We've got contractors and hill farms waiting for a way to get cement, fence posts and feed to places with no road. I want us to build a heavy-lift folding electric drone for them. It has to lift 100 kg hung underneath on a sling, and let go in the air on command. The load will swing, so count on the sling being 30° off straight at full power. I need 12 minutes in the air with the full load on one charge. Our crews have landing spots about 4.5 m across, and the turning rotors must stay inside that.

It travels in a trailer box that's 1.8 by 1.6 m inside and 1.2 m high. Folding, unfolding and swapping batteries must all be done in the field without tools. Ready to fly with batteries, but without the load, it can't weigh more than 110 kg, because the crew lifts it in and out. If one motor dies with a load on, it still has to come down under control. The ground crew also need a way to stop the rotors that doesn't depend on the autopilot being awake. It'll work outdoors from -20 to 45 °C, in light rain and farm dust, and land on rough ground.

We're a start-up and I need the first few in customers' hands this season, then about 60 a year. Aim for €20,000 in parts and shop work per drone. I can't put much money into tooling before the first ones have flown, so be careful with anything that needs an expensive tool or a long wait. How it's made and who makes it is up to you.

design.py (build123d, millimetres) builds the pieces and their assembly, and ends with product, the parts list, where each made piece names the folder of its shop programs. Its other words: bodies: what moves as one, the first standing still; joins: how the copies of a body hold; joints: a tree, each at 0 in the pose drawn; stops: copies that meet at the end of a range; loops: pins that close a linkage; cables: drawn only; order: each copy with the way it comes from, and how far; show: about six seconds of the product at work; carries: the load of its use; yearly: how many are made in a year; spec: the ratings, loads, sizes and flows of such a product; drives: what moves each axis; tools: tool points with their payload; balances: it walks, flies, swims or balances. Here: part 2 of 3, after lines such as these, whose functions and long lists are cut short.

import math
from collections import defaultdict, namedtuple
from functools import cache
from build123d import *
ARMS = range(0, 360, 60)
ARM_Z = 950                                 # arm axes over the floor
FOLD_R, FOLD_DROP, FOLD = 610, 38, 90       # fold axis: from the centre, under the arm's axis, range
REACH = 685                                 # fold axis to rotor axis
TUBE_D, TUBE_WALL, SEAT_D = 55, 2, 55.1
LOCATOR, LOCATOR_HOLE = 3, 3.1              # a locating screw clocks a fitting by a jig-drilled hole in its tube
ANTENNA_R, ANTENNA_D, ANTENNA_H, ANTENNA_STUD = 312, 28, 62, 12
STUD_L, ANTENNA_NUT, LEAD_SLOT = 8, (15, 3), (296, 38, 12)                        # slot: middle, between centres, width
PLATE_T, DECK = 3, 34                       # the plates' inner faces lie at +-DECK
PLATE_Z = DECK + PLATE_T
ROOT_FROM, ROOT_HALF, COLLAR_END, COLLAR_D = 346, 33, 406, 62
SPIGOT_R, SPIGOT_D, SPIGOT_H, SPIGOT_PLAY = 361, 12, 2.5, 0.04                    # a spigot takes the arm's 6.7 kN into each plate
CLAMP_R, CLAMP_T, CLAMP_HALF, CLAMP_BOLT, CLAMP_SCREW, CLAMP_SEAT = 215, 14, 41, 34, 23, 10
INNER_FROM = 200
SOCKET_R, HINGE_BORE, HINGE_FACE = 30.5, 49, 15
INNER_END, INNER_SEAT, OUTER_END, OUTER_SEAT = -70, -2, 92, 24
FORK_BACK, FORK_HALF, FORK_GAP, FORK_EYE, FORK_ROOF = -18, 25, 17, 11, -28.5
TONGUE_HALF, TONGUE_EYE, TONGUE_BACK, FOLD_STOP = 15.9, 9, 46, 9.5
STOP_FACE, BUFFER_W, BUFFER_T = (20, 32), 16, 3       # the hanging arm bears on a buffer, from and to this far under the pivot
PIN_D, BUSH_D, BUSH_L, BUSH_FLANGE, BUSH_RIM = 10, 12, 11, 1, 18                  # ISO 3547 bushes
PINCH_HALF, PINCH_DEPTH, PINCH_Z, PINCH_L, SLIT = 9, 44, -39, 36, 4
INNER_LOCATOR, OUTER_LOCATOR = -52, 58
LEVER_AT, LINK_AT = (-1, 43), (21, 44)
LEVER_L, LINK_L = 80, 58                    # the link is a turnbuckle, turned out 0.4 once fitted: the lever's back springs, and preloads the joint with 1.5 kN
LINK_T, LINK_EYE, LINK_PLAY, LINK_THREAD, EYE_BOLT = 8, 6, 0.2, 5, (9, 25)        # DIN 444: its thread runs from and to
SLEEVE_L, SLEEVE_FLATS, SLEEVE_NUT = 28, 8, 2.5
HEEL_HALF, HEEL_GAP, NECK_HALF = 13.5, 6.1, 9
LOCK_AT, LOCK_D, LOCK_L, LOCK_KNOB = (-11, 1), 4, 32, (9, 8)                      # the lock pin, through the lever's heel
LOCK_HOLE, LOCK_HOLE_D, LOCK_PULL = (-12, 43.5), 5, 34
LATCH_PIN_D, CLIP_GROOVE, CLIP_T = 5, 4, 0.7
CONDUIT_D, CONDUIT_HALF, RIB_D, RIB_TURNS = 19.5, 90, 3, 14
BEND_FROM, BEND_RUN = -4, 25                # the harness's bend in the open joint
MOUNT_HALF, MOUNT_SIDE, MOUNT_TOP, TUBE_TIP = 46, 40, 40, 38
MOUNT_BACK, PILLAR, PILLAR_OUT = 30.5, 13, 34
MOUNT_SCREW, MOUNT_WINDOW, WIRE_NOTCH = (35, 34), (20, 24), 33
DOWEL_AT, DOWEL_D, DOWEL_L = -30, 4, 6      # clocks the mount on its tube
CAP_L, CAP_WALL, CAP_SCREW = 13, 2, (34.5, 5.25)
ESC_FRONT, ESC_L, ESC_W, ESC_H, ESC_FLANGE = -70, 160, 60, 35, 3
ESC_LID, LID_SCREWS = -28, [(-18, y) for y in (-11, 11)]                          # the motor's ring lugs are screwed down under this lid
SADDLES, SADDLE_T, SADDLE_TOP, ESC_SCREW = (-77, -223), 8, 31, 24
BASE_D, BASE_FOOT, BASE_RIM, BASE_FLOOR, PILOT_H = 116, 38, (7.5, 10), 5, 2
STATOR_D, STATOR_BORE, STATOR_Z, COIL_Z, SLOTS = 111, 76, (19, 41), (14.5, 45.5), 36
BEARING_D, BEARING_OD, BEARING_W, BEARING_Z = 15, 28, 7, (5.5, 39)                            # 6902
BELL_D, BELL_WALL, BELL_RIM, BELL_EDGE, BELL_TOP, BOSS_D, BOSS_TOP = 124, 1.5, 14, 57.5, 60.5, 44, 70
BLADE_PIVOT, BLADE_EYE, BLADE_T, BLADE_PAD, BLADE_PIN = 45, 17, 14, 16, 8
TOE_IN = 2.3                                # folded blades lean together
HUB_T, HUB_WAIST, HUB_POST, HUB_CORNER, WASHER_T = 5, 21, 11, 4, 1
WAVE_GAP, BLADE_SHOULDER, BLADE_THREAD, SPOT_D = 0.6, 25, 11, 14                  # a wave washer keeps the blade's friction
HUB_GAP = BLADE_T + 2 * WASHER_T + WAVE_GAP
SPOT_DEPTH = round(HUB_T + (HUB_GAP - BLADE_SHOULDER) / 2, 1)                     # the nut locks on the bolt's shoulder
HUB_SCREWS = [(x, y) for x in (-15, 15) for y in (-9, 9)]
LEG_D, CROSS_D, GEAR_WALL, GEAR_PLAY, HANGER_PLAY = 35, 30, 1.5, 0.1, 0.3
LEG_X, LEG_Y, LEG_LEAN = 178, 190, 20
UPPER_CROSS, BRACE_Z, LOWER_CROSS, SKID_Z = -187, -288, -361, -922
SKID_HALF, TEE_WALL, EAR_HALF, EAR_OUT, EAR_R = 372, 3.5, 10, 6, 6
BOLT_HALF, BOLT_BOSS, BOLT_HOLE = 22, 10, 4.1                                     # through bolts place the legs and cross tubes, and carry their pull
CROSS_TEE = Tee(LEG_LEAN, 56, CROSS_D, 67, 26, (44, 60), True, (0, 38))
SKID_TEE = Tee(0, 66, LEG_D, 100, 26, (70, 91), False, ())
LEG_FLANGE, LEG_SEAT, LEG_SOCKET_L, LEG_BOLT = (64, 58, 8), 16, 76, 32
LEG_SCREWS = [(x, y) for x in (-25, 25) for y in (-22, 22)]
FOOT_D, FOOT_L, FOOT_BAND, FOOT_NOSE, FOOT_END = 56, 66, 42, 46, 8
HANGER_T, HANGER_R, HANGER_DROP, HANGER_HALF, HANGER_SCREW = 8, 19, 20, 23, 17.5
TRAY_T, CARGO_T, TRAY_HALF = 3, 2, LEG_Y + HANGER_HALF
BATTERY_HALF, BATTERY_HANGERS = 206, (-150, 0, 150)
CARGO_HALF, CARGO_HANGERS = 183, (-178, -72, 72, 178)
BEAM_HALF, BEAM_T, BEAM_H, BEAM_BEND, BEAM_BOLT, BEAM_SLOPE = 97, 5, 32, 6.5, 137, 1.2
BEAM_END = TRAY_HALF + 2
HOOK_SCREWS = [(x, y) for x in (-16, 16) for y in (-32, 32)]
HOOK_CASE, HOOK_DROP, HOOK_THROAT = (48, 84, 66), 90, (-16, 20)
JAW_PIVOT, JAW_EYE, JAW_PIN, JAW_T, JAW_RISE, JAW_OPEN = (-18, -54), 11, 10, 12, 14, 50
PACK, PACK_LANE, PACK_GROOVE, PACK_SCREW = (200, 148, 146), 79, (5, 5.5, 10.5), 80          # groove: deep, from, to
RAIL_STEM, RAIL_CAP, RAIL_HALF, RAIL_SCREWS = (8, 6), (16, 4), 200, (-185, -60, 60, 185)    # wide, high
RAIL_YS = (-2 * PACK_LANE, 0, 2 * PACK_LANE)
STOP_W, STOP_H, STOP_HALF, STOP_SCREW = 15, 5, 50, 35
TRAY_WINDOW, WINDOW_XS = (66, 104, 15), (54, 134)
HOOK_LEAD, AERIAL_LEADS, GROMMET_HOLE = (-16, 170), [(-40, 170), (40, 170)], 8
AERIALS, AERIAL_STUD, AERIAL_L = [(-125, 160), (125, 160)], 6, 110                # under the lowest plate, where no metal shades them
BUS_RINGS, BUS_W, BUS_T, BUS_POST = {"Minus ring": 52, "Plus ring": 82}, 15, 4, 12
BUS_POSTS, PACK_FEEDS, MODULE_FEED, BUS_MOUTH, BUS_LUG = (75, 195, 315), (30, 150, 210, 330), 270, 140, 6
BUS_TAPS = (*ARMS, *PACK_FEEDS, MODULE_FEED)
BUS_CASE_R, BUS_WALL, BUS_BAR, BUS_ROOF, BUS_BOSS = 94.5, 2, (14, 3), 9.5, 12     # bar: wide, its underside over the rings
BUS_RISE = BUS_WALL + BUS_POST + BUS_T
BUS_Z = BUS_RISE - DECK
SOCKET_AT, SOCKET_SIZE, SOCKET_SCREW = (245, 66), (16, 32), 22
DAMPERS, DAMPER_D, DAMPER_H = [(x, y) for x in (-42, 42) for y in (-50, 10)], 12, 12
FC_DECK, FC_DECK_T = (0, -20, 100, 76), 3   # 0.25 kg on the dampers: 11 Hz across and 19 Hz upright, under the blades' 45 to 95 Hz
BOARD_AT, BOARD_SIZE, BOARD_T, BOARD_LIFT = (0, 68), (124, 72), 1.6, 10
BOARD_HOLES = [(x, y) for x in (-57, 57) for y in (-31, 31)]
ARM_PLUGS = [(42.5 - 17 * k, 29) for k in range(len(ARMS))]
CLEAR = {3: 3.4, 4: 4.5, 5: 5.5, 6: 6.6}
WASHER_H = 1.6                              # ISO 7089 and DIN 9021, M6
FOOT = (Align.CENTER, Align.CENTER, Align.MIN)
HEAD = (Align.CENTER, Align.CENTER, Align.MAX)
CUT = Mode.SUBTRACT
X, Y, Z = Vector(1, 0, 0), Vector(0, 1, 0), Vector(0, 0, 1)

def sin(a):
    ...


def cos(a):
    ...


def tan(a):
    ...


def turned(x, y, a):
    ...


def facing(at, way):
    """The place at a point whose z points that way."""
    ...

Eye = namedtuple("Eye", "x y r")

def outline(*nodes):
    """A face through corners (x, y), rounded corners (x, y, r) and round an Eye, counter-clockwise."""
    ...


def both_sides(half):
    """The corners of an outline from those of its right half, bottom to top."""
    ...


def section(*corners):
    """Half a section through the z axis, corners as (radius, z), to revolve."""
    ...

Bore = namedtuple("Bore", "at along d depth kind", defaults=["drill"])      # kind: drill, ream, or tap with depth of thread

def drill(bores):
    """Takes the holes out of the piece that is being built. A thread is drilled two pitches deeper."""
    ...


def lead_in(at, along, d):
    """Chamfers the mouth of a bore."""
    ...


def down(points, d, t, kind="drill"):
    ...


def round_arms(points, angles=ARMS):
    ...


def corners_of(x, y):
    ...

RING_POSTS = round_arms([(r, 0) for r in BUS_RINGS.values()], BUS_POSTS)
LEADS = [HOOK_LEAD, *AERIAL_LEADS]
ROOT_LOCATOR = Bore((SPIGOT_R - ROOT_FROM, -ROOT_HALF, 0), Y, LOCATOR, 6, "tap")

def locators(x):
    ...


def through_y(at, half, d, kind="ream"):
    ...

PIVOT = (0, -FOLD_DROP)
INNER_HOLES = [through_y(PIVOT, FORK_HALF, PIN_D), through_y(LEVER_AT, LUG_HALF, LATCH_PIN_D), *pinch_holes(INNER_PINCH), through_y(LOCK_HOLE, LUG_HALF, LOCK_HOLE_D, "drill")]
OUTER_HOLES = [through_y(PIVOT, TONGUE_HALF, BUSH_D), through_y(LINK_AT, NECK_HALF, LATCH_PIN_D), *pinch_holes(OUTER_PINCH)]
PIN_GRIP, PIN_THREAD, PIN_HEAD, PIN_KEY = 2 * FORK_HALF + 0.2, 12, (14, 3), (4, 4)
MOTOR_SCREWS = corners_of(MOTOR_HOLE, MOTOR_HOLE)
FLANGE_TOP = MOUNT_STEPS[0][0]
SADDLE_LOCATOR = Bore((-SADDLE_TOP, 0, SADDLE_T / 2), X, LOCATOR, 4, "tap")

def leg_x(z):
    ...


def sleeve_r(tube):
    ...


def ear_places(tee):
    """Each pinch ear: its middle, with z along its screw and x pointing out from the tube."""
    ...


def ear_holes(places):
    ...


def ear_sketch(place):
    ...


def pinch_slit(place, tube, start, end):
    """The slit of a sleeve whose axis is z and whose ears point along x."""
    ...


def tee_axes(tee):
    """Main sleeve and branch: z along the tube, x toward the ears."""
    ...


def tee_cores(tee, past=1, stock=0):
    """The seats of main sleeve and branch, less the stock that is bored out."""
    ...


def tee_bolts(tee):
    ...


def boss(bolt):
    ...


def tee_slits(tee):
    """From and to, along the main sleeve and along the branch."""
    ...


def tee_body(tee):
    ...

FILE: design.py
def tee_piece(tee):
    slits = [pinch_slit(place, tube, *ends) for place, tube, ends in zip(tee_axes(tee), (LEG_D, tee.tube), tee_slits(tee))]
    up = Plane(tee_axes(tee)[0]).z_dir
    with BuildPart() as piece:
        add(tee_body(tee))
        for room in (*tee_cores(tee), *slits):
            add(room, mode=CUT)
        drill(ear_holes(ear_places(tee)) + tee_bolts(tee))
        for s in (-1, 1):
            lead_in(up * s * tee.length / 2, up * -s, LEG_D + GEAR_PLAY)
        lead_in((tee.reach, 0, 0), -X, tee.tube + GEAR_PLAY)
    return piece.part


def make_cross_tee():
    return tee_piece(CROSS_TEE)


def make_skid_tee():
    return tee_piece(SKID_TEE)


LEG_AXIS = Rot(0, 180 - LEG_LEAN, 0) * Rot(0, 0, 180)      # z down the leg, x outward
LEG_EARS = [LEG_AXIS * Pos(sleeve_r(LEG_D) + EAR_OUT, 0, z) * Rot(90, 0, 0) for z in (LEG_SOCKET_L - 28, LEG_SOCKET_L - 8)]
LEG_SLIT = (LEG_SOCKET_L - 38, LEG_SOCKET_L + SLIT)
LEG_HOLES = [Bore((x, y, 0), -Z, 5, LEG_FLANGE[2], "tap") for x, y in LEG_SCREWS] + ear_holes(LEG_EARS)
SOCKET_BOLT = through_y((LEG_BOLT * sin(LEG_LEAN), -LEG_BOLT * cos(LEG_LEAN)), BOLT_HALF, BOLT_HOLE, "drill")


def leg_socket_body(stock=0):
    with BuildPart() as body:
        with BuildSketch(Plane(LEG_AXIS).offset(-10)):
            Circle(sleeve_r(LEG_D))
        extrude(amount=LEG_SOCKET_L + 10)
        split(bisect_by=Plane.XY, keep=Keep.BOTTOM)
        with BuildSketch(Plane.XY.offset(stock)):
            RectangleRounded(*LEG_FLANGE[:2], 7)
        extrude(amount=-LEG_FLANGE[2] - stock)
        for place in LEG_EARS:
            extrude(ear_sketch(place), amount=EAR_HALF, both=True)
        add(boss(SOCKET_BOLT))
    return body.part


def leg_socket_core(past=1, stock=0):
    along = Plane(LEG_AXIS)
    return Solid.make_cylinder((LEG_D + GEAR_PLAY) / 2 - stock, LEG_SOCKET_L + past - LEG_SEAT, along.offset(LEG_SEAT)) + Solid.make_cylinder(LEG_D / 2 - 2, LEG_SEAT + 8, along.offset(-8))


def make_leg_socket():
    slot, along = pinch_slit(LEG_AXIS, LEG_D, *LEG_SLIT), Plane(LEG_AXIS).z_dir
    with BuildPart() as socket:
        add(leg_socket_body())
        add([leg_socket_core(), slot], mode=CUT)
        drill([*LEG_HOLES, SOCKET_BOLT])
        lead_in(along * LEG_SOCKET_L, -along, LEG_D + GEAR_PLAY)
    return socket.part


def foot_body():
    r, nose = FOOT_D / 2, FOOT_NOSE / 2
    with BuildPart() as body:
        revolve(Plane.XZ * outline((0, 0), (r - 2, 0, 2), (r, 6, 3), (r, 14, 1), (r - 1.5, 16, 1), (r, 18, 1), (r, FOOT_BAND - 4, 3), (nose, FOOT_BAND, 2), (nose - 1, FOOT_L, 4), (0, FOOT_L)), Axis.Z)
    return body.part


FOOT_BORES = [Bore((0, 0, 0), Z, LEG_D - 1, FOOT_L - FOOT_END), Bore((0, 0, FOOT_L), -Z, 20, FOOT_END)]


def make_skid_foot():
    with BuildPart() as foot:
        add(foot_body())
        drill(FOOT_BORES)
    return foot.part


# ================================================================ trays
HANGER_HOLES = [Bore((x, -HANGER_DROP, HANGER_T / 2), Y, 4, 10, "tap") for x in (-HANGER_SCREW, HANGER_SCREW)]
HANGER_LOCATOR = Bore((0, HANGER_R, HANGER_T / 2), -Y, LOCATOR, 4.5, "tap")


def hanger_sketch():
    with BuildSketch() as sketch:
        add(outline((-HANGER_HALF, -HANGER_DROP, 1), (HANGER_HALF, -HANGER_DROP, 1), (HANGER_HALF, -9, 4), Eye(0, 0, HANGER_R), (-HANGER_HALF, -9, 4)))
        Circle((CROSS_D + HANGER_PLAY) / 2, mode=CUT)
    return sketch.sketch


def make_tray_hanger():
    with BuildPart() as hanger:
        extrude(hanger_sketch(), amount=HANGER_T)
        drill([*HANGER_HOLES, HANGER_LOCATOR])
    return hanger.part


def hanger_screws(xs):
    return [(x, y + v) for x in xs for y in (-LEG_Y, LEG_Y) for v in (-HANGER_SCREW, HANGER_SCREW)]


BEAM_BOLTS = corners_of(CARGO_HANGERS[2], BEAM_BOLT)
PACK_X = (STOP_W + PACK[0]) / 2
RAIL_SPOTS, STOP_SPOTS = [(x, y) for x in RAIL_SCREWS for y in RAIL_YS], [(0, s * PACK_LANE + v) for s in (-1, 1) for v in (-STOP_SCREW, STOP_SCREW)]
THUMB_SCREWS = corners_of(PACK_X + PACK_SCREW, PACK_LANE)
BATTERY_HOLES = down(hanger_screws(BATTERY_HANGERS) + RAIL_SPOTS + STOP_SPOTS, CLEAR[4], TRAY_T) + down(THUMB_SCREWS, CLEAR[6], TRAY_T) + down(LEADS, GROMMET_HOLE, TRAY_T)
CARGO_HOLES = (down(hanger_screws(CARGO_HANGERS), CLEAR[4], CARGO_T) + down(BEAM_BOLTS, CLEAR[5], CARGO_T) + down(HOOK_SCREWS + AERIALS, CLEAR[6], CARGO_T)
               + down([HOOK_LEAD], GROMMET_HOLE, CARGO_T))
BEAM_HOLES = down(hanger_screws(CARGO_HANGERS[1:3]), CLEAR[4], BEAM_T) + down(BEAM_BOLTS, CLEAR[5], BEAM_T) + down(HOOK_SCREWS, CLEAR[6], BEAM_T)
BEAM_WINDOWS = down([(0, y) for y in (-165, 165)], 60, BEAM_T)


def battery_sketch():
    with BuildSketch() as sketch:
        RectangleRounded(2 * BATTERY_HALF, 2 * TRAY_HALF, 5)
        with Locations(*[at for x in WINDOW_XS for at in corners_of(x, PACK_LANE)]):      # cooling windows
            RectangleRounded(*TRAY_WINDOW, mode=CUT)
    return sketch.sketch


def cargo_sketch():
    with BuildSketch() as sketch:
        RectangleRounded(2 * CARGO_HALF, 2 * TRAY_HALF, 2)
    return sketch.sketch


def make_battery_tray():
    with BuildPart() as tray:
        extrude(battery_sketch(), amount=TRAY_T)
        drill(BATTERY_HOLES)
    return tray.part


def make_cargo_plate():
    with BuildPart() as plate:
        extrude(cargo_sketch(), amount=CARGO_T)
        drill(CARGO_HOLES)
    return plate.part


def make_load_beam():
    t, r, root = BEAM_T, BEAM_BEND, -BEAM_BEND
    with BuildPart() as beam:
        extrude(Plane.XZ * outline(*[(s * x, z, *k) for s in (1, -1) for x, z, *k in
                                     [(BEAM_HALF - t, 0, r), (BEAM_HALF - t, t - BEAM_H), (BEAM_HALF, t - BEAM_H), (BEAM_HALF, t, r + t)][::s]]), amount=BEAM_END, both=True)
        extrude(Plane.YZ * outline(*both_sides([(BEAM_END - (BEAM_H - t + root) * BEAM_SLOPE, t - BEAM_H), (BEAM_END, root), (BEAM_END, t)])), amount=BEAM_HALF, both=True, mode=Mode.INTERSECT)
        drill(BEAM_HOLES + BEAM_WINDOWS)
    return beam.part


RAIL_H = RAIL_STEM[1] + RAIL_CAP[1]
RAIL_HOLES = [Bore((x, 0, 0), Z, 4, RAIL_H, "tap") for x in RAIL_SCREWS]
STOP_HOLES = down([(0, -STOP_SCREW), (0, STOP_SCREW)], CLEAR[4], STOP_H)


def make_pack_rail():
    with BuildPart() as rail:
        Box(2 * RAIL_HALF, *RAIL_STEM, align=FOOT)
        with Locations((0, 0, RAIL_STEM[1])):      # the cap runs in the packs' grooves and holds them down
            Box(2 * RAIL_HALF, *RAIL_CAP, align=FOOT)
        drill(RAIL_HOLES)
    return rail.part


def make_pack_stop():
    with BuildPart() as stop:
        Box(STOP_W, 2 * STOP_HALF, STOP_H, align=FOOT)
        drill(STOP_HOLES)
    return stop.part


# ================================================================ bus and avionics
def bus_holes(r):
    return down(round_arms([(r, 0)], BUS_TAPS), 4, BUS_T, "tap") + down(round_arms([(r, 0)], BUS_POSTS), CLEAR[4], BUS_T)


def bus_ring(r):
    with BuildPart() as ring:
        with BuildSketch():
            Circle(r + BUS_W / 2)
            Circle(r - BUS_W / 2, mode=CUT)
        extrude(amount=BUS_T)
        drill(bus_holes(r))
    return ring.part


def make_minus_ring():
    return bus_ring(BUS_RINGS["Minus ring"])


def make_plus_ring():
    return bus_ring(BUS_RINGS["Plus ring"])


BUS_SEAM = BUS_BAR[1] - 0.3      # case and lid part just under the connectors' bars


def make_bus_case():
    with BuildPart() as case:
        Cylinder(BUS_CASE_R, BUS_RISE + BUS_SEAM, align=FOOT)
        with Locations((0, 0, BUS_WALL)):
            Cylinder(BUS_CASE_R - BUS_WALL, BUS_RISE + BUS_SEAM, align=FOOT, mode=CUT)
        Cylinder(BUS_BOSS / 2, BUS_RISE + BUS_ROOF, align=FOOT)
        drill([*down(RING_POSTS, CLEAR[4], BUS_WALL), Bore((0, 0, BUS_RISE + BUS_ROOF), -Z, 5, 9)])      # the boss takes a heat-set insert
    return case.part


def make_bus_lid():
    with BuildPart() as lid:
        with Locations((0, 0, BUS_SEAM)):
            Cylinder(BUS_CASE_R, BUS_ROOF + BUS_WALL - BUS_SEAM, align=FOOT)
        Cylinder(BUS_CASE_R - BUS_WALL, BUS_ROOF, align=FOOT, mode=CUT)
        with Locations(*[Rot(0, 0, a) * Pos(BUS_CASE_R, 0) for a in BUS_TAPS]):
            Box(10, BUS_BAR[0] + 0.6, BUS_LUG + 0.3, align=FOOT, mode=CUT)
        drill(down([(0, 0)], CLEAR[4], BUS_ROOF + BUS_WALL))
    return lid.part


DECK_HOLES = down([(x - FC_DECK[0], y - FC_DECK[1]) for x, y in DAMPERS], CLEAR[3], FC_DECK_T)


def deck_sketch():
    with BuildSketch() as sketch:
        RectangleRounded(*FC_DECK[2:], 8)
    return sketch.sketch


def make_avionics_deck():
    with BuildPart() as deck:
        extrude(deck_sketch(), amount=FC_DECK_T)
        drill(DECK_HOLES)
    return deck.part


def make_hub_board():
    with BuildPart() as board:
        with BuildSketch():
            Rectangle(*BOARD_SIZE)
        extrude(amount=BOARD_T)
        drill(down(BOARD_HOLES, 3.2, BOARD_T))
    return board.part


# ================================================================ bought parts
def make_tube(d, wall, length, holes=()):
    """holes: (how far along, diameter, the side that it is drilled from)."""
    with BuildPart() as tube:
        with BuildSketch():
            Circle(d / 2)
            Circle(d / 2 - wall, mode=CUT)
        extrude(amount=length)
        if holes:
            drill([Bore(side * d / 2 + Z * z, -side, across, wall + 1) for z, across, side in holes])
    return tube.part


def cross_drilled(z, d, side=X):
    return [(z, d, side), (z, d, -side)]


CAP_HEADS = {3: (5.5, 3, 2.5), 4: (7, 4, 3), 5: (8.5, 5, 4), 6: (10, 6, 5)}                  # ISO 4762: across, high, key
BUTTON_HEADS = {3: (5.7, 1.65, 2), 4: (7.6, 2.2, 2.5), 5: (9.5, 2.75, 3), 6: (10.5, 3.3, 4)}  # ISO 7380
LOCKNUTS = {4: (7, 3.2, 5), 5: (8, 4.7, 6.2), 6: (10, 5.2, 7)}                             # ISO 10511: flats, hexagon, overall


def make_screw(standard, d, length):
    across, high, key = (CAP_HEADS if standard == "ISO4762" else BUTTON_HEADS)[d]
    head = [(across / 2, high * 0.9), (across * 0.45, high)] if standard == "ISO4762" else [(across / 2, high * 0.15), (across * 0.4, high * 0.6), (key * 0.66, high)]
    with BuildPart() as screw:
        revolve(section((0, -length), (d * 0.38, -length), (d / 2, d * 0.12 - length), (d / 2, 0), (across / 2, 0), *head, (0, high)), Axis.Z)
        with BuildSketch(Plane.XY.offset(high)):
            RegularPolygon(key / 2, 6, major_radius=False)
        extrude(amount=-high * 0.55, mode=CUT)
    return screw.part


def make_nut(d, flats, high, overall):
    with BuildPart() as nut:
        with BuildSketch():
            RegularPolygon(flats / 2, 6, major_radius=False)
        extrude(amount=high)
        Cylinder(flats * 0.46, overall, align=FOOT)
        Cylinder(d / 2, overall, align=FOOT, mode=CUT)
    return nut.part


def make_ring(bore, outside, high):
    return make_tube(outside, (outside - bore) / 2, high)


def make_clip():
    with BuildPart() as clip:
        with BuildSketch():
            Circle(4.5)
            Circle(CLIP_GROOVE / 2, mode=CUT)
            Polygon((0, -1.6), (5, -1.6), (5, 1.6), (0, 1.6), align=None, mode=CUT)
        extrude(amount=CLIP_T)
    return clip.part


def make_hinge_bush():
    seat = BUSH_D / 2 + 0.02
    with BuildPart() as bush:      # ISO 3547, flanged
        revolve(section((seat - 0.3, -BUSH_L), (seat, 0.8 - BUSH_L), (seat, 0), (BUSH_RIM / 2, 0), (BUSH_RIM / 2, BUSH_FLANGE), (PIN_D / 2, BUSH_FLANGE), (PIN_D / 2, -BUSH_L)), Axis.Z)
    return bush.part


def make_lead_grommet(panel):
    r, lip = GROMMET_HOLE / 2, 1.5
    with BuildPart() as grommet:
        revolve(section((2, -lip), (r, -lip), (r + lip, 0), (r, 0), (r, panel), (r + lip, panel), (r + lip, panel + lip), (2, panel + lip)), Axis.Z)
    return grommet.part


def make_edge_guard():
    r, seat = TUBE_D / 2 - 0.3, TUBE_D / 2 - TUBE_WALL + 0.2
    with BuildPart() as guard:
        revolve(section((seat - 1.5, -1.5), (r, -1.5), (r, 0), (seat, 0), (seat, 4), (seat - 0.7, 5), (seat - 1.5, 5)), Axis.Z)
    return guard.part


def make_tube_grommet():
    r, seat, hole = TUBE_D / 2, TUBE_D / 2 - TUBE_WALL + 0.3, 9.5
    with BuildPart() as grommet:
        revolve(section((hole, -2), (r, -2), (r, 0), (seat, 0), (seat, 6), (seat - 1, 8), (seat - 3, 8), (seat - 3, 0), (hole, 0)), Axis.Z)
    return grommet.part


def make_clinch_nut():
    with BuildPart() as nut:
        revolve(section((2, -0.9), (2.7, -0.9), (2.7, 0), (3.95, 0), (3.95, 2), (2, 2)), Axis.Z)
    return nut.part


def make_insert():
    with BuildPart() as insert:
        Cylinder(2.5, 6, align=HEAD)
        Cylinder(2, 6, align=HEAD, mode=CUT)
    return insert.part


def make_blade_bolt():
    end = -BLADE_SHOULDER - BLADE_THREAD
    with BuildPart() as bolt:      # ISO 7379
        revolve(section((0, end), (2.4, end), (3, end + 0.6), (3, -BLADE_SHOULDER), (BLADE_PIN / 2 - 0.02, -BLADE_SHOULDER), (BLADE_PIN / 2 - 0.02, 0), (6.5, 0), (6.5, 5), (6, 5.5), (0, 5.5)), Axis.Z)
        with BuildSketch(Plane.XY.offset(5.5)):
            RegularPolygon(2, 6, major_radius=False)
        extrude(amount=-3.3, mode=CUT)
    return bolt.part


def make_lock_pin():
    r, (across, high) = LOCK_D / 2 - 0.02, LOCK_KNOB
    with BuildPart() as pin:      # its sprung ball, past the far cheek, is drawn pressed in
        revolve(section((0, -LOCK_L), (r - 0.8, -LOCK_L), (r, 1.5 - LOCK_L), (r, 0), (across / 2, 0), (across / 2, 1.5), (across / 3, 3), (across / 3, high - 3), (across / 2, high - 1.5),
                        (across / 2, high), (0, high)), Axis.Z)
    return pin.part


def make_link_eye():
    with BuildPart() as eye:      # DIN 444, its shank along z
        Cylinder(LINK_THREAD / 2, EYE_BOLT[1], align=FOOT)
        Cylinder(LINK_EYE, LINK_T, rotation=(90, 0, 0))
        drill([through_y((0, 0), LINK_T / 2, LATCH_PIN_D)])
    return eye.part


def make_fold_buffer():
    with BuildPart() as buffer:
        Box(STOP_FACE[1] - STOP_FACE[0], BUFFER_W, BUFFER_T, align=FOOT)
    return buffer.part


def make_dowel():
    with BuildPart() as dowel:
        Cylinder(DOWEL_D / 2, DOWEL_L, align=FOOT)
        chamfer(dowel.edges().filter_by(GeomType.CIRCLE), DOWEL_D / 10)
    return dowel.part


def make_speed_controller():
    ends = [(x - ESC_FRONT, y) for x in SADDLES for y in (-ESC_SCREW, ESC_SCREW)]
    with BuildPart() as esc:
        extrude(Plane.XZ * outline((-ESC_L, 0), (0, 0), (0, ESC_H - 8, 2), (-8, ESC_H, 2), (16 - ESC_L, ESC_H, 3), (-ESC_L, ESC_H - 9, 3)), amount=ESC_W / 2, both=True)
        with Locations((-ESC_L / 2, 0, ESC_H)), GridLocations(1, 6, 1, 9):      # fins
            Box(ESC_L + 2 * ESC_LID - 10, 3.5, 7, align=HEAD, mode=CUT)
        with Locations((ESC_LID, 0, ESC_H)):      # seam of the terminal lid
            Box(1.2, ESC_W, 1.6, align=HEAD, mode=CUT)
        with Locations(*[(ESC_LID, s * ESC_W / 2, ESC_H) for s in (-1, 1)]):
            Box(1.2, 1.6, 11, align=HEAD, mode=CUT)
        with BuildSketch(Plane.XY.offset(ESC_H)):      # its screws
            with Locations(*LID_SCREWS):
                Circle(3.5)
                Circle(2.75, mode=CUT)
                RegularPolygon(1.25, 6, major_radius=False)
        extrude(amount=-2, mode=CUT)
        with Locations(*[(-ESC_L / 2, s * ESC_W / 2, ESC_H - 11) for s in (-1, 1)]):  # seam of the case
            Box(ESC_L, 1.6, 1.2, mode=CUT)
        with BuildSketch(Plane.XY.offset(ESC_FLANGE)):
            with Locations(*[(x + math.copysign(3, x + ESC_L / 2), y + math.copysign(3, y)) for x, y in ends]):
                RectangleRounded(16, 16, 4)
        extrude(amount=ESC_H, mode=CUT)
        drill(down(ends, CLEAR[4], ESC_FLANGE))
    return esc.part


def make_antenna():
    r = ANTENNA_D / 2
    with BuildPart() as antenna:
        revolve(Plane.XZ * outline((0, -STUD_L), (ANTENNA_STUD / 2, -STUD_L), (ANTENNA_STUD / 2, 0), (r + 2.5, 0), (r + 2.5, 4, 1), (r, 7, 2), (r - 0.5, ANTENNA_H, 3), (0, ANTENNA_H)), Axis.Z)
    return antenna.part


def make_aerial():
    with BuildPart() as aerial:
        revolve(Plane.XZ * outline((0, -STUD_L), (AERIAL_STUD / 2, -STUD_L), (AERIAL_STUD / 2, 0), (6, 0), (6, 18, 2), (4, 24, 2), (3, AERIAL_L, 2), (0, AERIAL_L)), Axis.Z)
    return aerial.part


PACK_HOLES = [Bore((PACK_SCREW, 0, 0), Z, 6, 10, "tap")]


def make_pack():
    deep, low, high = PACK_GROOVE
    with BuildPart() as pack:
        Box(*PACK, align=FOOT)
        fillet(pack.edges().filter_by(Axis.Z), 6)
        with Locations(*[(0, s * PACK[1] / 2, low) for s in (-1, 1)]):
            Box(PACK[0], 2 * deep, high - low, align=FOOT, mode=CUT)
        with BuildSketch(Plane.XY.offset(50)):      # handle
            with Locations((PACK[0] / 2, 0)):
                RectangleRounded(64, 110, 10)
                RectangleRounded(50, 94, 4, mode=CUT)
        extrude(amount=16)
        drill(PACK_HOLES)
    return pack.part


def make_thumb_screw():
    with BuildPart() as screw:      # DIN 464, M6 x 10
        revolve(section((0, -10), (2.4, -10), (3, -9.4), (3, 0), (6, 0), (6, 10), (12, 10), (12, 14.5), (11.5, 15), (0, 15)), Axis.Z)
    return screw.part


HOOK_HOLES = [Bore((x, y, 0), -Z, 6, 14, "tap") for x, y in HOOK_SCREWS]
JAW_END = HOOK_THROAT[1] + JAW_T


def jaw_top(y):
    """The jaw rises toward its tip, so that the sling stays in its throat."""
    return -HOOK_DROP - 4 + (y - HOOK_THROAT[0]) * tan(JAW_RISE)


def make_cargo_hook():
    _, long, high = HOOK_CASE
    front = HOOK_THROAT[1]
    with BuildPart() as hook:
        Box(*HOOK_CASE, align=HEAD)
        fillet(hook.edges().filter_by(Axis.Z), 6)
        extrude(Plane.YZ * outline((front, jaw_top(front) + 0.3), (JAW_END, jaw_top(JAW_END) + 0.3), (JAW_END + 6, -high), (front, -high)), amount=JAW_T / 2, both=True)      # keeper
        with Locations((0, JAW_PIVOT[0] + JAW_EYE + 2, JAW_PIVOT[1] + JAW_EYE + 4)):
            Box(JAW_T + 0.4, long, high, align=(Align.CENTER, Align.MAX, Align.MAX), mode=CUT)
        with Locations((0, *JAW_PIVOT)):
            Cylinder(JAW_PIN / 2, 2 * JAW_T, rotation=(0, 90, 0))
        drill(HOOK_HOLES)
    return hook.part


def make_hook_jaw():
    back, foot = HOOK_THROAT[0], -HOOK_DROP - 14
    side = outline(Eye(*JAW_PIVOT, JAW_EYE), (back - JAW_T, foot, 20), (12, foot, 24), (JAW_END, jaw_top(JAW_END) - 7, 2), (JAW_END, jaw_top(JAW_END)),
                   (back, jaw_top(back), 14), (back, -69, 6))
    with BuildPart() as jaw:
        extrude(Plane.YZ * side, amount=JAW_T / 2, both=True)
        drill([Bore((-JAW_T / 2, *JAW_PIVOT), X, JAW_PIN + 0.1, JAW_T)])
    return jaw.part


def make_bus_connector():
    radii, (wide, low), start = list(BUS_RINGS.values()), BUS_BAR, BUS_CASE_R + 1.5
    with BuildPart() as connector:
        with Locations(*[(r, 0) for r in radii]):
            Cylinder(6, low, align=FOOT)
        with BuildSketch(Plane.XY.offset(low)):
            add(outline((radii[0] - 8, -wide / 2, 2), (start + 4, -wide / 2), (start + 4, wide / 2), (radii[0] - 8, wide / 2, 2)))
        extrude(amount=BUS_LUG - low)
        with Locations((start, 0, 0)):
            Box(BUS_MOUTH - start, 32, 20, align=(Align.MIN, Align.CENTER, Align.MIN))
        drill(down([(r, 0) for r in radii], CLEAR[4], BUS_LUG))
    return connector.part


def standoff_holes(d, high):
    return [Bore((0, 0, high), -Z, d, high / 2 - 0.4, "tap"), Bore((0, 0, 0), Z, d, high / 2 - 0.4, "tap")]


def make_standoff(d, across, high):
    with BuildPart() as standoff:
        Cylinder(across / 2, high, align=FOOT)
        drill([b._replace(kind="drill") for b in standoff_holes(d, high)])
    return standoff.part


SOCKET_HOLES = [Bore((0, y, 0), Z, 3, 6, "tap") for y in (-SOCKET_SCREW, SOCKET_SCREW)]


def make_pack_socket():
    with BuildPart() as socket:
        with BuildSketch():
            RectangleRounded(SOCKET_SIZE[0], 2 * SOCKET_SCREW + 9, 3)
        extrude(amount=8)
        with BuildSketch(Plane.XY.offset(-PLATE_T - 2)):
            RectangleRounded(*SOCKET_SIZE, 3.5)
        extrude(amount=30)
        with BuildSketch(Plane.XY.offset(-PLATE_T - 2)):
            RectangleRounded(12, 28, 3)
        extrude(amount=14, mode=CUT)
        drill(SOCKET_HOLES)
    return socket.part


def make_pack_plug():
    with BuildPart() as plug:
        with BuildSketch():
            RectangleRounded(12.04, 28.04, 3)
        extrude(amount=13.5)
        with BuildSketch():
            RectangleRounded(*SOCKET_SIZE, 4)
        extrude(amount=-28)
    return plug.part


def make_module(length, width, high, fins=0, fan=0):
    with BuildPart() as module:
        Box(length, width, high, align=FOOT)
        fillet(module.edges().filter_by(Axis.Z), 4)
        if fins:
            with Locations((0, 0, high)), GridLocations(6, 1, fins, 1):
                Box(3, width, 5, align=HEAD, mode=CUT)
        if fan:
            with BuildSketch(Plane.XY.offset(high)):
                RectangleRounded(fan, fan, 3)
                Circle(fan / 2 - 2, mode=CUT)
                Circle(fan / 5)
            extrude(amount=7)
    return module.part


# ================================================================ where each copy stands, what joins it, and when it goes in
BODY = Pos(0, 0, ARM_Z)
places, bodies = defaultdict(list), defaultdict(list, frame=[])
joins, joints, stops, loops, drives, cables = [], [], [], [], [], []


def point(place, at=(0, 0, 0)):
    return [round(v, 3) for v in (place * Pos(*at)).position]


def way(place, along):
    return [round(v, 5) for v in (place * Pos(*along)).position - place.position]


def copy(piece, place, body="frame"):
    places[piece].append(place)
    bodies[body].append(name := f"{piece}-{len(places[piece])}")
    return name


def put(names, place, along, travel):
    return {"put": [names] if isinstance(names, str) else names, "from": way(place, along), "travel": travel}


def group(name, steps, place, along, travel):
    return [{"group": name, "steps": steps}, put("@" + name, place, along, travel)]


def fasten(piece, spots, body="frame", travel=None):
    """Steps that bring screws, nuts or pins in along their own z."""
    alike = defaultdict(list)
    for spot in spots:
        alike[tuple(round(v, 3) + 0 for v in way(spot, Z))].append((copy(piece, spot, body), spot))
    return [put([name for name, _ in some], some[0][1], Z, travel or (SCREWS[piece][2] + 2 if piece in SCREWS else 12)) for some in alike.values()]


def over(place, points, z):
    return [place * Pos(x, y, z) for x, y in points]


def under(place, points, z):
    return [place * Pos(x, y, z) * Rot(180, 0, 0) for x, y in points]


def heads(place, bores):
    """The pinch screws' places, from the holes of a piece."""
    return entering(place, [b for b in bores if b.d == CLEAR[4]])


def through_bolts(place, bores):
    """Steps for the gear's through bolts and their nuts."""
    return [*fasten("Gear bolt", [place * facing(b.at, -Y) for b in bores]), *fasten("M4 locknut", [place * facing(Vector(b.at) + Y * b.depth, Y) for b in bores])]


def entering(place, bores):
    return [place * facing(b.at, -Vector(b.along)) for b in bores]


def lengthwise(x, y=0, z=0):
    """The place of a tube that runs along x; its own x is the way across, and its own y is up."""
    return Location(Plane((x, y, z), Y, X))


def hinge(name, on, moves, place, at, axis, **words):
    joints.append({"name": name, "type": "hinge", "on": on, "moves": moves, "at": point(place, at), "axis": way(place, axis), **words})


def cable(d, colour, *stations):
    """stations: (body, place, point, direction)."""
    cables.append({"d": d, "finish": f"{colour} rubber", "through": [[body, point(place, at), way(place, Vector(along).normalized())] for body, place, at, along in stations]})


SCREWS = {"Frame screw, thread lock": ("ISO7380", 5, 12), "Pinch screw, thread lock": ("ISO4762", 4, 16), "Clamp screw, thread lock": ("ISO4762", 5, 20),
          "Motor screw, thread lock": ("ISO4762", 5, 14), "Shaft screw, thread lock": ("ISO7380", 6, 12), "Hub screw, thread lock": ("ISO4762", 4, 35), "M4 screw, thread lock": ("ISO7380", 4, 10),
          "Short M4 screw, thread lock": ("ISO7380", 4, 8), "Beam screw, thread lock": ("ISO7380", 4, 14), "Beam bolt": ("ISO7380", 5, 16), "Hook screw, thread lock": ("ISO4762", 6, 20),
          "M3 screw, thread lock": ("ISO7380", 3, 6), "Socket screw, thread lock": ("ISO7380", 3, 8), "Rail bolt": ("ISO7380", 4, 16),
          "Ear screw, thread lock": ("ISO4762", 4, 20), "Gear bolt": ("ISO4762", 4, 50)}
FRAME_SCREW, PINCH_SCREW, SPLIT_SCREW = "Frame screw, thread lock", "Pinch screw, thread lock", "Clamp screw, thread lock"
EAR_SCREW, LOCATING_SCREW = "Ear screw, thread lock", "M3 screw, thread lock"
INNER_TUBE, OUTER_TUBE = FOLD_R + INNER_SEAT - INNER_FROM, REACH + TUBE_TIP - OUTER_SEAT
LEG_TUBE = math.floor((-PLATE_Z - SKID_Z) / cos(LEG_LEAN) - LEG_SEAT - SKID_TEE.seat)
CROSS_TUBE = {z: math.floor(2 * (leg_x(z) - CROSS_TEE.seat)) for z in (UPPER_CROSS, LOWER_CROSS)}
BRACE_TUBE, SKID_TUBE = 2 * (LEG_Y - SKID_TEE.seat), 2 * (SKID_HALF - FOOT_END)
BLADE_OPEN = 90 + TOE_IN
INNER_TUBE_HOLES = [(SPIGOT_R - INNER_FROM, LOCATOR_HOLE, -X), *cross_drilled(FOLD_R + INNER_LOCATOR - INNER_FROM, LOCATOR_HOLE)]
OUTER_TUBE_HOLES = [*cross_drilled(OUTER_LOCATOR - OUTER_SEAT, LOCATOR_HOLE), *((REACH + x - OUTER_SEAT, LOCATOR_HOLE, -X) for x in SADDLES),
                    *cross_drilled(REACH + DOWEL_AT - OUTER_SEAT, DOWEL_D + 0.1, Y)]
LEG_TUBE_HOLES = [hole for along in (LEG_BOLT, *((-PLATE_Z - z) / cos(LEG_LEAN) for z in CROSS_TUBE)) for hole in cross_drilled(along - LEG_SEAT, BOLT_HOLE, Y)]


def make_cross_tube(z, hangers):
    middle, bolt = CROSS_TUBE[z] / 2, leg_x(z) - CROSS_TEE.bolts[1]
    holes = [*(hole for s in (-1, 1) for hole in cross_drilled(middle + s * bolt, BOLT_HOLE)), *((middle + x, LOCATOR_HOLE, Y) for x in hangers)]
    return make_tube(CROSS_D, GEAR_WALL, CROSS_TUBE[z], holes)


def motor(name, foot, arm_body):
    """One outrunner, built aside. Gives its steps."""
    base, stator = copy("Motor base", foot, arm_body), copy("Stator", foot, arm_body)
    bell, magnets, shaft = (copy(piece, foot, name) for piece in ("Motor bell", "Magnet ring", "Motor shaft"))
    steps = [{"put": [base]}]
    for z, along in zip(BEARING_Z, (-Z, Z)):
        outer, inner = copy("Bearing outer ring", foot * Pos(0, 0, z), arm_body), copy("Bearing inner ring", foot * Pos(0, 0, z), name)
        joins.append([outer, base, "press"])
        steps.append(put([outer, inner], foot, along, 20))
    steps.insert(2, put(copy("Bearing spacer", foot * Pos(0, 0, BEARING_Z[0] + BEARING_W), name), foot, Z, 40))
    joins.extend([[stator, base, "glue"], [magnets, bell, "glue"], [shaft, bell, "press"]])
    washer = foot * Pos(0, 0, BEARING_Z[0]) * Rot(180, 0, 0)
    steps += [put(stator, foot, Z, 35), *group(name + " bell", [{"put": [bell]}, put(magnets, foot, -Z, 32), put(shaft, foot, Z, 70)], foot, Z, 45),
              *fasten("Wide washer", [washer], name), *fasten("Shaft screw, thread lock", [washer * Pos(0, 0, WASHER_H)], name)]
    drives.append({"joint": name, "by": [stator, magnets], "rated": 11, "peak": 19, "speed": 17400, "brake": False})
    return steps


def propeller(name, foot, piece, fold):
    """Hub and blades on one motor; gives their steps."""
    seat = foot * Pos(0, 0, BOSS_TOP) * Rot(0, 0, 90)
    high, level = 2 * HUB_T + HUB_GAP, HUB_T + WASHER_T + BLADE_T / 2
    lower, upper = copy("Hub half", seat, name), copy("Hub half", seat * Pos(0, 0, high) * Rot(180, 0, 0), name)
    pivots, washers, blades = [(s * BLADE_PIVOT, 0) for s in (1, -1)], [], []
    for z in (HUB_T, level + BLADE_T / 2):
        washers.append([copy("Blade washer", spot, name) for spot in over(seat, pivots, z)])
    for k, s in enumerate((1, -1)):
        body, pivot = f"{name} blade {k + 1}", foot * Pos(0, s * BLADE_PIVOT, BOSS_TOP + level)
        blades.append(copy(piece, pivot * Rot(0, 0, 180 + s * TOE_IN) * Rot(0 if piece == "Upper blade" else 180, 0, 0), body))
        hinge(body, name, body, pivot, (0, 0, 0), Z * -s, range=[0, 2 * BLADE_OPEN], holds_by=[washers[0][k], blades[k]], after={fold: FOLD})
        stops.extend({"joint": body, "at": at, "between": [blades[k], lower]} for at in (0, 2 * BLADE_OPEN))
    springs = [copy("Wave washer", spot, name) for spot in over(seat, pivots, high - HUB_T - WAVE_GAP)]
    steps = [{"put": [upper]}, *fasten("Blade bolt", over(seat, pivots, high - SPOT_DEPTH), name, 40),      # the two bolts are the pins that all else is stacked on
             *(put(layer, seat, -Z, 40) for layer in (springs, washers[1], blades, washers[0], lower)),
             *fasten("M6 washer", under(seat, pivots, SPOT_DEPTH), name, 15), *fasten("M6 locknut", under(seat, pivots, SPOT_DEPTH - WASHER_H), name)]
    return [*group(name + " propeller", steps, seat, Z, 20), *fasten("Hub screw, thread lock", over(seat, HUB_SCREWS, high), name)]

WIRES = [(5.5, "red", (2.9, 2.9), 2.9, -5.8), (5.5, "black", (2.9, -2.9), 8.7, 0), (3, "black", (7, 0), 13.2, 4.6)]      # d, colour, place in the bundle, y in the cap, y over the mount
LOOP_X, LOOP_LOW, LOOP_HIGH, SIGNAL_R, SIGNAL_Z = 29, -11.7, 34.3, 150, 16
BOARD_TOP = PLATE_Z + BOARD_LIFT + BOARD_T


def plug_point(at, dx=0, rail=1):
    return BOARD_AT[0] + rail * at[0] + dx, BOARD_AT[1] + at[1], BOARD_TOP


def dive(start, x, y):
    """From a plug of the hub board down through the window behind it."""
    return [("frame", BODY, start, Z), ("frame", BODY, ((start[0] + x) / 2, (start[1] + y) / 2, 65), (x - start[0], y - start[1], 0)), ("frame", BODY, (x, y, DECK + 2), -Z)]


def harness(n, arm, outer, s, side, foot):
    """Supply pair and signal lead from the centre to one speed controller, and its three phases."""
    body, flip = f"outer arm {n}", Rot(0 if s > 0 else 180, 0, 0)
    for k, (d, colour, (y, z), wide, top) in enumerate(WIRES):
        if k < 2:
            start = [("frame", arm, (BUS_MOUTH, s * (3.5 + 6.5 * k), BUS_Z + 10), X)]
        else:
            window = Vector(7 * (3.5 - n) + 1.7 * s, 130 + 2 * s, SIGNAL_Z)
            run = (Vector(*turned(SIGNAL_R, s * y, ARMS[n - 1]), SIGNAL_Z) - window).normalized()      # level, over the bus
            start = [*dive(plug_point(ARM_PLUGS[n - 1], 2.5 * s), window.X, window.Y), ("frame", BODY, window + run * (DECK + 2 - SIGNAL_Z), run), ("frame", arm, (SIGNAL_R, s * y, SIGNAL_Z), X)]
        cable(d, colour, *start, ("frame", arm * flip, (INNER_FROM - 4, y, z), X), ("frame", arm * flip, (FOLD_R + BEND_FROM, y, z), X), (body, outer * flip, (HINGE_FACE, y, z), X),
              (body, side, (-90, y, z), X), (body, side, (LOOP_X, wide, LOOP_LOW), X), (body, side, (LOOP_X + (LOOP_HIGH - LOOP_LOW) / 2, wide, (LOOP_HIGH + LOOP_LOW) / 2), Z),
              (body, side, (LOOP_X, top, LOOP_HIGH), -X), (body, side, (-MOUNT_HALF, top, LOOP_HIGH), -X), (body, side, (ESC_FRONT, top, SADDLE_TOP + 5), -X))
    for y in (-5, 0, 5):
        cable(4.5, "black", (body, foot, (ESC_FRONT, y, 6), X), (body, foot, (-BASE_D / 2, y, 6), X), (body, foot, (-47, y, COIL_Z[0]), (0.4, 0, 1)))


def conduit(inner, outer, body):
    """The spiral conduit that shields the six wires in the open joint; it slides into the tubes as the arm is raised."""
    cable(CONDUIT_D, "black", *(("frame", inner, (x, 0, 0), X) for x in (-CONDUIT_HALF, BEND_FROM)), *((body, outer, (x, 0, 0), X) for x in (HINGE_FACE, CONDUIT_HALF)))
    start, mouth, quarters = Vector(BEND_FROM, 0, 0), Vector(FOLD_DROP, 0, -FOLD_DROP - HINGE_FACE), 4 * RIB_TURNS
    bend = Edge.make_bezier(start, start + X * BEND_RUN, mouth + Z * BEND_RUN, mouth)
    spots = [inner * Location(Plane(bend @ (k / quarters), Y, bend % (k / quarters))) * Rot(0, 0, 90 * k) for k in range(quarters + 1)]
    for on, half in (("frame", spots[:quarters // 2 + 1]), (body, spots[quarters // 2:])):      # its rib is drawn only in the bend
        cable(RIB_D, "black", *((on, spot, (CONDUIT_D / 2, 0, 0), (0, math.pi * CONDUIT_D, bend.length / RIB_TURNS)) for spot in half))


def outer_arm(n, arm, outer):
    body, tip = f"outer arm {n}", outer * Pos(REACH, 0, 0)
    half, tube = copy("Outer hinge half", outer, body), copy("Outer tube", outer * lengthwise(OUTER_SEAT), body)
    bushes = [copy("Hinge bush", outer * facing((0, s * TONGUE_HALF, -FOLD_DROP), Y * s), body) for s in (-1, 1)]
    rings = [tip * lengthwise(x - SADDLE_T / 2) for x in SADDLES]
    saddles, guard = [copy("Controller saddle", ring, body) for ring in rings], copy("Edge guard", tip * facing((TUBE_TIP, 0, 0), -X), body)
    sides = {1: tip, -1: tip * Rot(180, 0, 0)}
    mounts = [copy("Mount half", side, body) for side in sides.values()]
    dowels = [copy("Mount dowel", side * Pos(DOWEL_AT, 0, MOUNT_BACK - DOWEL_L), body) for side in sides.values()]
    joins.extend([[guard, tube, "press"], *([dowel, mount, "press"] for dowel, mount in zip(dowels, mounts))])
    joins.extend([[half, tube, "clamp"], [half, tube, "glue"], *([b, half, "press"] for b in bushes), *([s, tube, "glue"] for s in saddles), *([m, tube, "clamp"] for m in mounts)])
    steps = [{"put": [half]}, put(bushes[0], outer, -Y, 15), put(bushes[1], outer, Y, 15), put(tube, outer, X, 75),
             *fasten(LOCATING_SCREW, entering(outer, locators(OUTER_LOCATOR)), body), *fasten(PINCH_SCREW, heads(outer, OUTER_HOLES), body),
             put(saddles, outer, X, 280), *fasten(LOCATING_SCREW, [spot for ring in rings for spot in entering(ring, [SADDLE_LOCATOR])], body), put(guard, outer, X, 10),
             *(step for mount, dowel, side in zip(mounts, dowels, sides.values()) for step in group(mount + " with dowel", [{"put": [mount]}, put(dowel, side, Z, 10)], side, Z, 35)),
             *fasten(SPLIT_SCREW, [p for side in sides.values() for p in over(side, [(x * MOUNT_SCREW[0], MOUNT_SCREW[1]) for x in (-1, 1)], FLANGE_TOP)], body)]
    for (s, side), level in zip(sides.items(), ("upper", "lower")):
        name, foot = f"{level} rotor {n}", side * Pos(0, 0, MOUNT_TOP)
        hinge(name, body, name, foot, (0, 0, 0), Z, after={f"fold {n}": FOLD, **{f"{name} blade {k}": BLADE_OPEN for k in (1, 2)}})
        steps += [*group(name + " motor", motor(name, foot, body), foot, Z, 15), *fasten("Motor screw, thread lock", over(foot, MOTOR_SCREWS, BASE_FLOOR), body, 75),
                  put(copy("Speed controller", side * Pos(ESC_FRONT, 0, SADDLE_TOP), body), side, Z, 40),
                  *fasten("M4 screw, thread lock", over(side, [(x, y) for x in SADDLES for y in (-ESC_SCREW, ESC_SCREW)], SADDLE_TOP + ESC_FLANGE), body, 45),
                  *propeller(name, foot, f"{level.capitalize()} blade", f"fold {n}")]
        harness(n, arm, outer, s, side, foot)
    steps += [put(copy("End cap", tip * Pos(MOUNT_HALF, 0, 0), body), tip, X, 20),
              *fasten("M3 screw, thread lock", [side * facing((MOUNT_HALF + CAP_WALL, *CAP_SCREW), X) for side in sides.values()], body)]
    return half, steps


def latch_angles():
    """The lever's and the link's angle over the level, with the arm folded."""
    lever, pin = Vector(*LEVER_AT), Vector(*PIVOT) + (Vector(*LINK_AT) - Vector(*PIVOT)).rotate(Axis.Z, -FOLD)
    span = pin - lever
    rise = math.degrees(math.atan2(span.Y, span.X) + math.acos((LEVER_L ** 2 + span.length ** 2 - LINK_L ** 2) / (2 * LEVER_L * span.length)))
    link = pin - lever - Vector(cos(rise), sin(rise)) * LEVER_L
    return rise, math.degrees(math.atan2(link.Y, link.X))


def clevis_pin(piece, half, place, body):
    spot = place * facing((0, -half, 0), -Y)
    clip = spot * Pos(0, 0, -2 * half - 0.25 - CLIP_T)
    return [*fasten(piece, [spot], body, 2 * half + 6), put(name := copy("Pin clip", clip, body), clip, -X, 8)], [name, f"{piece}-{len(places[piece])}", "snap"]


def turnbuckle(name, knee):
    """The latch's link, built aside. Gives its steps."""
    start, along = (LINK_L - SLEEVE_L) / 2, knee * Rot(0, 90, 0)
    eyes = copy("Link eye", along, name), copy("Link eye, left-hand", along * Pos(0, 0, LINK_L) * Rot(180, 0, 0), name)
    nut, sleeve = copy("Link nut", along * Pos(0, 0, start - SLEEVE_NUT), name), copy("Link sleeve", along * Pos(0, 0, start), name)
    return [{"put": [eyes[0]]}, *(put(piece, knee, X, 15) for piece in (nut, sleeve, eyes[1]))]


def whole_arm(n, angle):
    arm = BODY * Rot(0, 0, angle)
    inner = arm * Pos(FOLD_R, 0, 0)
    outer = inner * Pos(0, 0, -FOLD_DROP) * Rot(0, FOLD, 0) * Pos(0, 0, FOLD_DROP)
    tube, root, half = copy("Inner tube", arm * lengthwise(INNER_FROM)), copy("Root socket", socket := arm * Pos(ROOT_FROM, 0, 0)), copy("Inner hinge half", inner)
    grommet = copy("Tube grommet", arm * facing((INNER_FROM, 0, 0), X))
    buffer = copy("Fold buffer", inner * Pos(-FOLD_STOP, 0, -FOLD_DROP - sum(STOP_FACE) / 2) * Rot(0, 90, 0))
    joins.extend([[root, tube, "glue"], [grommet, tube, "press"], [half, tube, "clamp"], [half, tube, "glue"], [buffer, half, "glue"]])
    fold, body, lever_body, link_body, lock_body = f"fold {n}", f"outer arm {n}", f"lever {n}", f"link {n}", f"lock {n}"
    # The lock pin goes through heel and lug only when the lever is shut. With the arm folded it lies on the lug's back, and keeps the arm from swinging.
    hinge(fold, "frame", body, inner, (0, 0, -FOLD_DROP), -Y, range=[0, FOLD], after={lock_body: LOCK_PULL}, holds_by=[f"Lock pin-{n}", half])
    outer_half, outer_steps = outer_arm(n, arm, outer)
    conduit(inner, outer, body)
    pin, nut = inner * facing((0, -FORK_HALF, -FOLD_DROP), -Y), inner * facing((0, PIN_GRIP - FORK_HALF, -FOLD_DROP), Y)
    rise, fall = latch_angles()
    lever_place = inner * Pos(LEVER_AT[0], 0, LEVER_AT[1]) * Rot(0, -rise, 0)
    knee, lock = lever_place * Pos(LEVER_L, 0, 0) * Rot(0, rise - fall, 0), lever_place * facing((LOCK_AT[0], -HEEL_HALF, LOCK_AT[1]), -Y)
    lever = copy("Latch lever", lever_place, lever_body)
    hinge(lever_body, "frame", lever_body, lever_place, (0, 0, 0), -Y)
    hinge(f"knee {n}", lever_body, link_body, knee, (0, 0, 0), -Y)
    joints.append({"name": lock_body, "type": "slide", "on": lever_body, "moves": lock_body, "at": point(lock), "axis": way(lock, Z), "range": [0, LOCK_PULL], "comes_out": True})
    loops.append({"between": [link_body, body], "at": point(knee, (LINK_L, 0, 0)), "axis": way(knee, Y)})
    stops.extend([{"joint": fold, "at": 0, "between": [outer_half, buffer]}, {"joint": fold, "at": FOLD, "between": [outer_half, half]}, {"joint": lock_body, "at": 0, "between": [f"Lock pin-{n}", lever]}])
    pins = [clevis_pin("Lever pin", HEEL_HALF, lever_place, lever_body), clevis_pin("Link pin", NECK_HALF, knee, lever_body), clevis_pin("Link pin", NECK_HALF, knee * Pos(LINK_L, 0, 0), body)]
    joins.extend(join for _, join in pins)
    steps = [{"put": [tube]}, put(root, arm, -X, 215), *fasten("Socket screw, thread lock", entering(socket, [ROOT_LOCATOR])), put(grommet, arm, -X, 15), put(half, arm, X, 75),
             *fasten(LOCATING_SCREW, entering(inner, locators(INNER_LOCATOR))), *fasten(PINCH_SCREW, heads(inner, INNER_HOLES)), put(buffer, arm, X, 30),
             *group(body, outer_steps, arm, X, 40), *fasten("Hinge pin", [pin], travel=70), *fasten("M6 washer", [nut], travel=15), *fasten("M6 locknut", [nut * Pos(0, 0, WASHER_H)], travel=15),
             *group(link_body, turnbuckle(link_body, knee), outer, Z, 20), *pins[2][0], put(lever, lever_place, Z, 30), *pins[0][0], *pins[1][0], *fasten("Lock pin", [lock], lock_body, LOCK_PULL)]
    sides = [arm * Pos(CLAMP_R, 0, 0) * Rot(a, 0, 0) for a in (180, 0)]
    for side in sides:
        steps.append(put(clamp := copy("Root clamp", side), side, Z, 40))
        joins.append([clamp, tube, "clamp"])
    steps += fasten(SPLIT_SCREW, [side * Pos(0, CLAMP_BOLT, CLAMP_SEAT) for side in sides], travel=50)
    return group(f"arm {n}", steps, BODY, Z, 900)


def tee(piece, kind, place, main, branch):
    """Gives the fitting, and the steps of its bolts and pinch screws."""
    name = copy(piece, place)
    joins.extend([name, tube, "clamp"] for tube in (main, branch))
    return name, [*through_bolts(place, tee_bolts(kind)), *fasten(EAR_SCREW, heads(place, ear_holes(ear_places(kind))))]


def side_frame(side, label, crosses):
    """Skid, two legs and the brace between them, with their fittings; drawn for the side at +x."""
    up, out = Vector(-sin(LEG_LEAN), 0, cos(LEG_LEAN)), Vector(cos(LEG_LEAN), 0, sin(LEG_LEAN))
    on_leg = lambda y, z: Vector(leg_x(z), y, z)
    skid = copy("Skid", side * facing(on_leg(-SKID_TUBE / 2, SKID_Z), Y))
    brace = copy("Brace", side * facing(on_leg(-BRACE_TUBE / 2, BRACE_Z), Y))
    steps, brace_steps, upper, screws = [{"put": [skid]}], [{"put": [brace]}], [], []
    for s in (-1, 1):
        y = s * LEG_Y
        top = side * Pos(LEG_X, y, -PLATE_Z)
        leg, socket = copy("Leg", top * LEG_AXIS * Pos(0, 0, LEG_SEAT)), copy("Leg socket", top)
        foot = copy("Skid foot", side * facing(on_leg(s * (SKID_HALF - FOOT_L), SKID_Z), Y * s))
        joins.extend([[foot, skid, "press"], [socket, leg, "clamp"]])
        fittings = [tee("Skid tee", SKID_TEE, side * Location(Plane(on_leg(y, SKID_Z), up, up.cross(out))), skid, leg),
                    tee("Skid tee", SKID_TEE, side * Location(Plane(on_leg(y, BRACE_Z), Y * -s, (Y * -s).cross(out))), leg, brace),
                    *(tee("Cross tee", CROSS_TEE, side * Pos(on_leg(y, z)) * Rot(0, 0, 180), leg, crosses[z, round(way(side, Y * s)[1])]) for z in (LOWER_CROSS, UPPER_CROSS))]
        steps += [put(fittings[0][0], side, Y * s, 230), put(foot, side, Y * s, 70), put(leg, side, up, 85), put(fittings[2][0], side, up, 380)]
        brace_steps.append(put(fittings[1][0], side, Y * s, 85))
        upper += [put(fittings[3][0], side, up, 200), put(socket, side, up, 70), *through_bolts(top, [SOCKET_BOLT]), *fasten(EAR_SCREW, heads(top, LEG_HOLES))]
        screws += [step for _, some in fittings[:2] for step in some]
        screws += [{"put": step["put"], "path": [[60 * v for v in step["from"]], way(side, X * 250)]} for _, some in fittings[2:] for step in some]
    return group(label + " side frame", [*steps, *group(label + " brace", brace_steps, side, up, 310), *upper], side, X, 50), screws


def landing_gear():
    crosses, tubes = {}, []
    for z, piece, xs in ((UPPER_CROSS, "Upper cross tube", BATTERY_HANGERS), (LOWER_CROSS, "Lower cross tube", CARGO_HANGERS)):
        for s in (-1, 1):
            crosses[z, s] = tube = copy(piece, BODY * lengthwise(-CROSS_TUBE[z] / 2, s * LEG_Y, z))
            spots = [BODY * lengthwise(x - HANGER_T / 2, s * LEG_Y, z) for x in xs]
            hangers = [copy("Tray hanger", spot) for spot in spots]
            joins.extend([hanger, tube, "glue"] for hanger in hangers)
            tubes += [put(tube, BODY, X, 50), put(hangers, BODY, X, 470), *fasten(LOCATING_SCREW, [head for spot in spots for head in entering(spot, [HANGER_LOCATOR])])]
    (left, left_screws), (right, right_screws) = side_frame(BODY * Rot(0, 0, 180), "left", crosses), side_frame(BODY, "right", crosses)
    return [*left, *tubes, *right, *left_screws, *right_screws]


def power_bus():
    top, insert = BODY * Pos(0, 0, BUS_Z), copy("Threaded insert", BODY * Pos(0, 0, BUS_Z + BUS_ROOF))
    case, taps = copy("Bus case", BODY * Pos(0, 0, -DECK)), {"Arm tap": ARMS, "Bus connector": PACK_FEEDS, "Module tap": [MODULE_FEED]}
    joins.append([insert, case, "press"])
    steps = [put(case, BODY, Z, 20), put(insert, BODY, Z, 10), *fasten("Bus post", over(BODY, RING_POSTS, BUS_WALL - DECK), travel=25), *fasten("M4 screw, thread lock", under(BODY, RING_POSTS, -PLATE_Z)),
             put([copy(piece, top * Pos(0, 0, -BUS_T)) for piece in BUS_RINGS], BODY, Z, 20), *fasten("Short M4 screw, thread lock", over(top, RING_POSTS, 0)),
             put([copy(piece, top * Rot(0, 0, a)) for piece, angles in taps.items() for a in angles], BODY, Z, 20),
             *fasten("M4 screw, thread lock", over(top, round_arms([(r, 0) for r in BUS_RINGS.values()], BUS_TAPS), BUS_LUG)),
             put(copy("Bus lid", top), BODY, Z, 25), *fasten("Short M4 screw, thread lock", over(top, [(0, 0)], BUS_ROOF + BUS_WALL)),
             *fasten("Pack socket", over(BODY, corners_of(*SOCKET_AT), -DECK)), *fasten("Lead grommet", over(BODY, LEADS, -PLATE_Z)),
             *fasten("Socket screw, thread lock", under(BODY, [(x, y + v) for x, y in corners_of(*SOCKET_AT) for v in (-SOCKET_SCREW, SOCKET_SCREW)], -PLATE_Z))]
    for (x, y), angle in zip(corners_of(*SOCKET_AT), (210, 150, 330, 30)):
        feed = BODY * Rot(0, 0, angle)
        for v, colour in ((-6, "red"), (6, "black")):
            cable(8, colour, ("frame", BODY, (x, y + v * math.copysign(1, x), 24 - DECK), Z), ("frame", BODY, (x * 0.86, y * 1.18 + v * math.copysign(1, x), 20), (-x, y * 1.2, 0)), ("frame", feed, (BUS_MOUTH, v, BUS_Z + 10), -X))
    return steps
